Cell biologists break up tissue or cultures into a suspension, then need the clumps out before they count, sort or plate the cells. They want a 40 µm cell strainer that sits in the mouth of an open 50 mL conical tube, takes a poured or pipetted sample, and lets single cells drain through. It must go on draining after clumps have settled in it. A gloved hand must be able to place and remove it without touching any surface that meets the sample. It is used once and thrown away, so it must be cheap. The trade marks the 40 µm size with blue.

The maker is a clean-room moulder of plastic labware. Its tools may have no more than two side slides for each part, and nobody finishes pieces by hand. Sealed packs are sterilised by gamma rays.

| Need | Target or limit |
|---|---|
| Yearly volume | 2,000,000 |
| Held back | rigid particles over 40 µm |
| Tube mouth, by trade custom | bore 27 to 28 mm; rim 29 to 31 mm outside |
| Rack | 36 mm pitch; strainers on neighbouring tubes must clear, but a handle may point to a free side |
| Reach below the tube's rim | 16 mm at most |
| Sample standing in it at once | 4 mL or more |
| Handhold beyond the rim | 6 mm or more |
| Force to put in or take out | under 1 N |
| Central press on the bottom, blunt 10 mm plunger | 2 N usual, 10 N at most |
| Mass | 1.5 g at most |
| Use | 4 to 37 °C; water, buffers, 70% ethanol |
| Sterility assurance level | 10⁻⁶ |

---

**What the tube leaves me**

The tube sets most of the outline. Whatever hangs inside must pass a 27 mm bore, and whatever rests on the rim must still bridge a 28 mm bore when pushed fully to one side. The loads are small. 5 mL of sample weighs 0.05 N, so the 10 N plunger press governs the structure. The harder problem is draining: clumps settle on the lowest screen first, and air has to leave the tube as liquid enters.

The simplest layout is one flat screen in a ring. A 20.5 mm opening gives 330 mm² of screen, and even the whole 27 mm bore has only 570 mm². Once clumps cover it, the sample stands still. I therefore make a basket with a screened floor and screened sides. Four side windows, each 8.7 mm high and about 15.6 mm round the bore, add some 540 mm². As the floor clogs, the level rises and the sides take over.

I also consider a basket that plugs the mouth. It would have to grip bores that differ by 1 mm, need force to insert, and close the air's way out. A loose basket avoids all three. The bottom ring is 25.5 mm across, so it has 0.75 to 1.25 mm of play a side, and a flange on the tube's rim is the only stop. The ring's lower edge has a 1 mm radius to find the mouth.

**Flange and handhold in a crowded rack**

The round part of the flange is 31.8 mm across. With the basket hard against one side of a 28 mm bore, its far edge reaches 14.65 mm from the tube's axis, still 0.65 mm beyond the bore. Two neighbours at 36 mm pitch, each shifted 1.25 mm toward the other, stay 1.7 mm apart.

A larger round flange could serve as the handhold, but 6 mm beyond a 31 mm rim already makes it 43 mm across, too wide for a 36 mm pitch. I give one side a tab instead, with a 4 mm tip radius and its end 24 mm from the axis. The tip stands 8.5 mm beyond a 31 mm rim, or 7.2 mm with the play against it.

In the middle of a full rack the tab must lie diagonally. A teardrop, drawn out of the round flange in one sweep, would then overlap a loose neighbour by up to 0.8 mm. The tab is therefore straight, 8 mm wide, with a 2 mm blend on each side of its root. With all tabs pointing the same way, it clears a neighbour by √(21.9² + 14.1²) − 4 − 15.9 − 2.5 = 3.6 mm at worst, so the round flanges' 1.7 mm governs. The tab adds about 0.08 g some 19 mm out, which moves the 1.1 g strainer's centre of mass about 1.5 mm off its axis. Even with the play taken up, the rim's inner edge is 12.75 mm or more from that axis, so the tab cannot tip the basket.

**Getting 40 µm holes into a moulded basket**

I cannot mould holes of 40 µm at this price, so the screen is bought cloth: woven nylon 6/6 monofilament with 40 µm openings and 38 µm threads. Its open share is (40/78)², or 26%.

One piece of cloth formed into a cup would save a blank. A flat disc large enough for floor and sides has a radius of about 23 mm and an edge of 145 mm, which must gather into a bore 73 mm round. Half the edge becomes pleats, where cells lodge. I use two flat-cut pieces: a floor and a band rolled into a sleeve.

Nylon does not weld to polypropylene, glue would touch the sample, and clamping rings add pieces and crevices. I injection-mould the frame round both cloths instead. Melt flows through the weave and freezes, locking every cut edge. This interlock is the only seal against bypass, so each edge needs at least 1 mm inside plastic.

The frame is blue medical polypropylene in a radiation-stable grade, since ordinary grades turn brittle after gamma rays. It bears buffers and 70% ethanol.

**The frame as a flow path**

A multi-cavity tool suits two million a year. Melt enters at the flange's edge, away from the sample, and runs through a short collar down four ribs to the bottom ring. With ribs 90° apart, no part of the ring is more than about 10 mm from one. Seen from above, the ribs are parallel-sided, because radial sides would make them wider outside than inside and trap the slides. Two slides then form all four windows.

The ribs are 2.5 mm wide at the collar and 2.8 mm at the foot, and 0.92 to 0.99 mm thick. Under 10 N at the centre each carries 2.5 N, which is 1.1 MPa on the smallest section. The pull comes from the screen's edge, 1.9 mm inside the rib's centre. If the ribs alone took that bending, it would be 2.5 × 1.9 / 0.35 = 13.6 MPa. The sum is about 15 MPa against a yield near 25 MPa. A 0.6 mm rib would pass 30 MPa on the same sum.

The core draws out upward, so the bore has 0.5° of draft, from 23.2 mm at the ring to 23.4 mm. There it steps out to a 24 mm mouth over a short slope. That slope is the mark of the core's shoulder, which stops the sleeve at the right height. The ring's outer shoulder slopes steeply to lead filtrate off, though the 0.7 mm flat above it can hold a film.

**Holding cloth that does not shrink**

The frame shrinks by 1.6% as it cools, and the cloth does not. I roll the sleeve to a 23.69 mm bore, the core's hot size half way up its taper. At the top it stretches by 0.4%, enough to stay put. It is 12.3 mm high, with 1.6 to 1.8 mm held at each edge. An 0.8 mm blend inside the ring closes over the lower edge. The ends lap by 1.5 mm, and the weld hides in the rib opposite the grip.

The floor lies at mid-thickness in a 1.1 mm ledge. A round blank big enough to centre itself in the cavity would nearly shut off the melt on its way to the ledge's underside. An octagon does both jobs: rounded corners, 24.9 mm across, centre it, and flats, 23.7 mm across, face the ribs and let the melt pass. The flats hold 1.4 mm in the hot mould and just over 1 mm with the blank fully off centre.

Both blanks are cut on heated steel-rule dies, which seal the thread ends.

**Order of work**

The band is rolled on a mandrel, welded ultrasonically and stripped onto the core up to its shoulder. The floor goes into the cavity, held by vacuum. Slides and mould close, clamping the cloth round each opening, and the frame is injected. After ejection by the flange and trimming of the gate by machine come camera inspection, single wrapping and irradiation.

**Check against the brief**

The model that follows still lacks two changes called for below, to the flange's underside and under the ring. They hold up release.

- Volume: the tooling is chosen for 2,000,000 a year; cost is not costed, so whether the piece is cheap enough has to be worked out before release.
- Retention over 40 µm: the openings are 40 µm nominally; the weave's tolerance has to be settled with its maker, and bypass at the edges is to be tested.
- Draining with a clogged floor: missed as drawn whenever trapped air stops the flow, as told below; the rest is to be tested on real suspensions.
- Tube fit: met, with 0.75 mm of play a side in the smallest bore and 0.65 mm of seat at worst in the largest.
- Rack: met, with 1.7 mm at worst. In the middle of a full rack the tabs must lie diagonally and all point the same way.
- Reach below the rim: met. The frame reaches 13 mm, and about 14.1 mm with the floor sagging, or an estimated 14.4 mm under a 10 N press. Nylon lengthens a little when wet, which may add about 0.5 mm.
- Sample room: met, about 4.6 mL to the top of the windows and 5.9 mL to the brim.
- Handhold: met, 7.2 mm at worst.
- Force in and out: met; even full to the brim the strainer weighs only 0.07 N, and nothing grips it.
- Plunger press: to be tested. The ribs pass on paper for the downward load of a central press, but that sum leaves out the cloth's inward pull on the ring, which must be added to it before the tool is cut. The cloth, its hold in the ledge and an off-centre press, which loads one rib harder, are also unproven.
- Mass: met, 1.1 g.
- Temperature and liquids: the materials suit them; to be tested on moulded pieces. Bleach attacks nylon.
- Sterility: to be tested on packed goods.

Three weaknesses stay open. Shrinkage leaves the floor slack: 20.5 × √(3 × 0.016 / 8) gives about 1.6 mm of sag, and rather more once the nylon is wet, so it can hang below the ring and touch a bench. The ring needs feet about 2 mm long, which bring the frame's reach to 15 mm. A floor blank lying fully off centre can show a corner at the ring's outside, so the device that places it must centre it clear of the cavity's wall. The third is the gravest: if liquid closes both the side screens and the gap under the flange, trapped air stops the flow until the user raises the grip by a millimetre or more. Ridges under the flange, running along the slides' travel, must hold it off the rim so that air can leave; their height has to be found by trials with both the rim and the gap round the bottom ring wet, since filtrate may bridge that gap too, and they make the slides a little dearer.

design.py (build123d, millimetres) builds the pieces and their assembly, and ends with product, the parts list, where each made piece names the folder of its shop programs. Its other words: bodies: what moves as one, the first standing still; joins: how the copies of a body hold; order: each copy with the way it comes from, and how far; yearly: how many are made in a year; spec: the ratings, loads, sizes and flows of such a product.

FILE: design.py
"""40 um cell strainer for 50 mL tubes: a polypropylene frame, moulded round a sleeve and a floor of nylon cloth."""
from math import degrees, radians, tan

from build123d import *


HEIGHT = 14.5
DRAFT = 2  # on the short walls of ring, mouth and flange
SHRINK = 0.016  # of the frame as it cools; the cloth keeps its size

FLANGE_R = 15.9  # rests on the 29 to 31 mm rim of a 50 mL conical tube
FLANGE_T = 1.5
FLANGE_EDGE = 0.4
TIP_X = 24
TIP_R = 4  # and half the tab's width, so that it clears the neighbours when laid diagonally in a full rack
TAB_BLEND = 2
MOUTH_R = 12
MOUTH_H = 1.2  # down to the sleeve's upper edge
MOUTH_STEP = 0.25  # height of the slope from mouth to bore, left by the core's stop for the sleeve
MOUTH_EDGE = 0.2

COLLAR_R = 12.6
COLLAR_H = 1.5
COLLAR_BLEND = 0.3
WALL = 0.9  # of collar and ribs at their top
BORE_DRAFT = 0.5
RIBS = 4
RIB_FOOT_W = 2.8
RIB_TOP_W = 2.4

RING_R = 12.75  # hangs loose in the 27 to 28 mm mouth of a 50 mL conical tube
RING_H = 2.1
RING_EDGE = 1
SHOULDER_H = 0.7
SHOULDER_W = 0.4
FLOOR_R = 10.25  # clear floor screen
LEDGE_T = 1.1
LEDGE_FALL = 0.1  # the ledge drains to the screen
LEDGE_BLEND = 0.8  # closes over the sleeve's lower edge

MESH = "fabric"  # woven nylon 6/6 monofilament, 40 um openings, 26% open; drawn as a plain sheet
MESH_T = 0.08  # two 38 um threads
BAND_LAP = 1.8  # of the sleeve in the bottom ring
BAND_ROLL = 353  # degrees; from there the band's tail runs straight on over its other end
SEAM_LAP = 1.5  # two plies for the weld
DISC_LAP = 1.6  # of the floor's flats in the ledge
DISC_SIDES = 8
DISC_CORNER = 4.5

SLOPE = tan(radians(DRAFT))
TAPER = tan(radians(BORE_DRAFT))
GROW = 1 / (1 - SHRINK)
SEAT_Z = HEIGHT - FLANGE_T
COLLAR_Z = SEAT_Z - COLLAR_H
SILL_Z = RING_H + SHOULDER_H
BAND_Z = SILL_Z - BAND_LAP
BAND_TOP = HEIGHT - MOUTH_H
BAND_H = BAND_TOP - BAND_Z
BORE_R = COLLAR_R - WALL
BAND_R = GROW * (BORE_R - (BAND_TOP - SILL_Z) / 2 * TAPER)  # the core's size half way up its taper
TAIL = BAND_R * tan(radians(360 - BAND_ROLL)) + SEAM_LAP
SEAM_TURN = 180 - degrees(SEAM_LAP / 2 / BAND_R)  # centres the lap in the rib opposite the grip
DISC_Z = (LEDGE_T - MESH_T) / 2
DISC_R = FLOOR_R + DISC_LAP

GRIP_AT = [TIP_X - TIP_R, 0, HEIGHT]
FLOOR_AT = [0, 0, DISC_Z + MESH_T]
WEIGHT = 0.011  # N, empty
FULL_WEIGHT = 0.06  # N, with 5 mL standing in the basket


def bore(z, out=0):
    """The point (r, z) on the basket's tapered bore, or so far outside it."""
    return BORE_R - (BAND_TOP - z) * TAPER + out, z


def make_side_mesh():
    # A band of cloth rolled into a sleeve, its ends lapped and welded inside a rib
    # It lines the bore and bows a little in the windows once the frame has shrunk. It is drawn as rolled, at the
    # core's size, which sinks it 0.2 into the cold wall, and with its tail not yet pressed flat
    with BuildPart() as band:
        with BuildSketch(Plane.XZ):
            with Locations((BAND_R, 0)):
                Rectangle(MESH_T, BAND_H, align=Align.MIN)
        revolve(revolution_arc=BAND_ROLL)
        extrude(band.faces().filter_by(GeomType.PLANE).sort_by(Axis.Y)[0], TAIL)
    return band.part


def make_floor_mesh():
    # An octagon of the same cloth: its corners centre it in the mould, and the melt passes its flats
    # It is a little slack once the frame has shrunk round it, and is drawn flat, as cut
    with BuildPart() as disc:
        with BuildSketch() as blank:
            RegularPolygon(DISC_R, DISC_SIDES, major_radius=False, rotation=180 / DISC_SIDES)
            fillet(blank.vertices(), DISC_CORNER)
        extrude(amount=MESH_T)
    return disc.part


def flange_outline():
    """The flange's outline: a disc and a straight tab, with a round tip and a blend on each side of its root."""
    tip_x, blend_y = TIP_X - TIP_R, TIP_R + TAB_BLEND
    blend_centre = Vector(((FLANGE_R + TAB_BLEND)**2 - blend_y**2)**0.5, blend_y)
    x, y, _ = blend_centre.normalized() * FLANGE_R
    with BuildSketch() as outline:
        with BuildLine():
            ThreePointArc((x, y), (-FLANGE_R, 0), (x, -y))
            for side in (1, -1):
                TangentArc((blend_centre.X, side * TIP_R), (x, side * y), tangent=(-1, 0))
                Line((blend_centre.X, side * TIP_R), (tip_x, side * TIP_R))
            ThreePointArc((tip_x, TIP_R), (TIP_X, 0), (tip_x, -TIP_R))
        make_face()
    return outline.sketch


def rib():
    """A blade from the axis to the basket's wall, narrowing toward the top; the bore leaves its outer strip."""
    with BuildPart() as blade:
        with BuildSketch(Plane.XZ):
            Polygon((-RIB_FOOT_W / 2, RING_H), (RIB_FOOT_W / 2, RING_H), (RIB_TOP_W / 2, HEIGHT),
                    (-RIB_TOP_W / 2, HEIGHT), align=None)
        extrude(amount=RING_R)
        with BuildSketch():
            Circle(COLLAR_R)
        extrude(amount=COLLAR_Z, mode=Mode.INTERSECT)
    return blade.part


def moulding():
    """The frame as the mould forms it, cloth edges included."""
    outline, blade = flange_outline(), rib()
    with BuildPart() as frame:
        # Flange: seat and grip
        with BuildSketch(Plane.XY.offset(SEAT_Z)):
            add(outline)
        extrude(amount=FLANGE_T)
        draft(frame.faces().filter_by(Axis.Z, reverse=True), Plane.XY.offset(SEAT_Z), DRAFT)
        fillet(frame.edges().group_by(Axis.Z)[-1], FLANGE_EDGE)
        # Collar, which carries the sleeve's upper edge
        with BuildSketch(Plane.XY.offset(COLLAR_Z)):
            Circle(COLLAR_R)
        extrude(amount=COLLAR_H)
        fillet(frame.edges().sort_by_distance((0, 0, SEAT_Z))[0], COLLAR_BLEND)
        # Bottom ring, with a sloping shoulder
        heel = (RING_R - RING_H * SLOPE, 0)
        with BuildSketch(Plane.XZ) as ring:
            Polygon((0, 0), heel, (RING_R, RING_H), (RING_R - SHOULDER_W, SILL_Z), (0, SILL_Z), align=None)
            fillet(ring.vertices().sort_by_distance(heel)[0], RING_EDGE)
        revolve()
        # Ribs, one of them under the grip
        with PolarLocations(0, RIBS):
            add(blade)
        # Inside: the floor's opening, the ledge round it, the tapered bore and the mouth
        ledge_r, corner = FLOOR_R + LEDGE_T / 2 * SLOPE, bore(LEDGE_T + LEDGE_FALL)
        with BuildSketch(Plane.XZ) as inside:
            Polygon((0, 0), (ledge_r, 0), (FLOOR_R, LEDGE_T / 2), (ledge_r, LEDGE_T), corner, bore(BAND_TOP),
                    (MOUTH_R, BAND_TOP + MOUTH_STEP), (MOUTH_R + MOUTH_H * SLOPE, HEIGHT), (0, HEIGHT), align=None)
            fillet(inside.vertices().sort_by_distance(corner)[0], LEDGE_BLEND)
        revolve(mode=Mode.SUBTRACT)
        fillet(frame.faces().sort_by(Axis.Z)[-1].inner_wires()[0].edges(), MOUTH_EDGE)
    return frame.part


def make_frame():
    whole, floor = moulding(), make_floor_mesh()
    with BuildPart() as frame:
        # Plastic fills the sleeve's weave right through to the bore, so no room is cut for the sleeve
        add(whole)
        # Room taken by the floor's edge
        with Locations((0, 0, DISC_Z)):
            add(floor, mode=Mode.SUBTRACT)
    return frame.part


if __name__ == "__main__":
    assembly = Compound(children=[
        Location((0, 0, 0)) * make_frame(),  # Frame-1
        Location((0, 0, BAND_Z), SEAM_TURN) * make_side_mesh(),  # Side mesh-1
        Location((0, 0, DISC_Z)) * make_floor_mesh(),  # Floor mesh-1
    ])

product = {
    "name": "40 um cell strainer for 50 mL tubes",
    "yearly": 2000000,
    "pieces": {  # frame and cloth are both translucent
        "Frame": {"folder": "frame", "material": "PP medical", "finish": "#1ec3fa plastic"},
        "Side mesh": {"folder": "side_mesh", "material": MESH, "finish": "white fabric"},
        "Floor mesh": {"folder": "floor_mesh", "material": MESH, "finish": "white fabric"},
    },
    "bodies": {"strainer": ["Frame-1", "Side mesh-1", "Floor mesh-1"]},
    "joins": [["Frame-1", "Side mesh-1", "overmould"], ["Frame-1", "Floor mesh-1", "overmould"]],
    # Both cloths are set in the mould, and the frame is injected round them, not slid on
    "order": [{"put": ["Side mesh-1", "Floor mesh-1"]}, {"put": ["Frame-1"], "from": [0, 0, 1], "travel": HEIGHT}],
    "spec": {
        "size": [TIP_X + FLANGE_R, 2 * FLANGE_R, HEIGHT],
        "grams": 1.1,
        "mates": [],
        "wetted": ["Frame-1", "Side mesh-1", "Floor mesh-1"],
        "meets": ["water", "ethanol"],
        "range_c": [4, 37],
        # A blunt 10 mm plunger, borne in use by the flange on the tube's rim, not by the floor
        "loads": [{"on": "Floor mesh-1", "newtons": 10, "way": [0, 0, -1], "at": FLOOR_AT}],
        # Air leaves by the dry side mesh or under the unsealed flange, which is raised if both are wet.
        # Liquid drains by gravity through the weave, whose openings are not drawn
        "flows": [{"of": "water", "bar": 0, "in": [0, 0, SEAT_Z], "out": [0, 0, DISC_Z / 2]}],
        "acts": [
            # From the opened wrapper, which is no piece of this design, so its peeling is left out
            {"act": "lift", "mate": "wrapper", "grip": "Frame-1", "at": GRIP_AT, "by": ["weight"],
             "curve": [[0, WEIGHT], [20, WEIGHT]], "source": "worked"},
            {"act": "lower into tube", "mate": "tube 50", "grip": "Frame-1", "at": GRIP_AT, "by": ["weight"],
             "curve": [[0, -WEIGHT], [SEAT_Z - 0.1, -WEIGHT], [SEAT_Z, 0]], "source": "worked"},
            # One hand steadies the grip; the other brings the pipette in without touching
            {"act": "add sample by pipette", "mate": "serological pipette", "grip": "Frame-1", "at": GRIP_AT,
             "by": ["liquid"], "curve": [[0, 0], [10, 0]], "source": "worked"},
            {"act": "raise to vent", "mate": "tube 50", "grip": "Frame-1", "at": GRIP_AT, "by": ["weight", "liquid"],
             "curve": [[0, 0], [0.1, FULL_WEIGHT], [2, FULL_WEIGHT]], "source": "worked"},
            # The hand holds the plunger, which takes up the cloth's slack and then stretches it
            {"act": "press floor with plunger", "mate": "plunger, rod 10", "grip": "Floor mesh-1", "at": FLOOR_AT,
             "hold": "Frame-1", "by": ["cloth tension"],
             "curve": [[0, 0], [1.3, 0.1], [1.5, 2.3], [1.7, 6], [1.9, 10]], "source": "worked"},
            {"act": "lift out of tube", "mate": "tube 50", "grip": "Frame-1", "at": GRIP_AT, "by": ["weight"],
             "curve": [[0, 0], [0.1, WEIGHT], [15, WEIGHT]], "source": "worked"},
        ],
    },
}
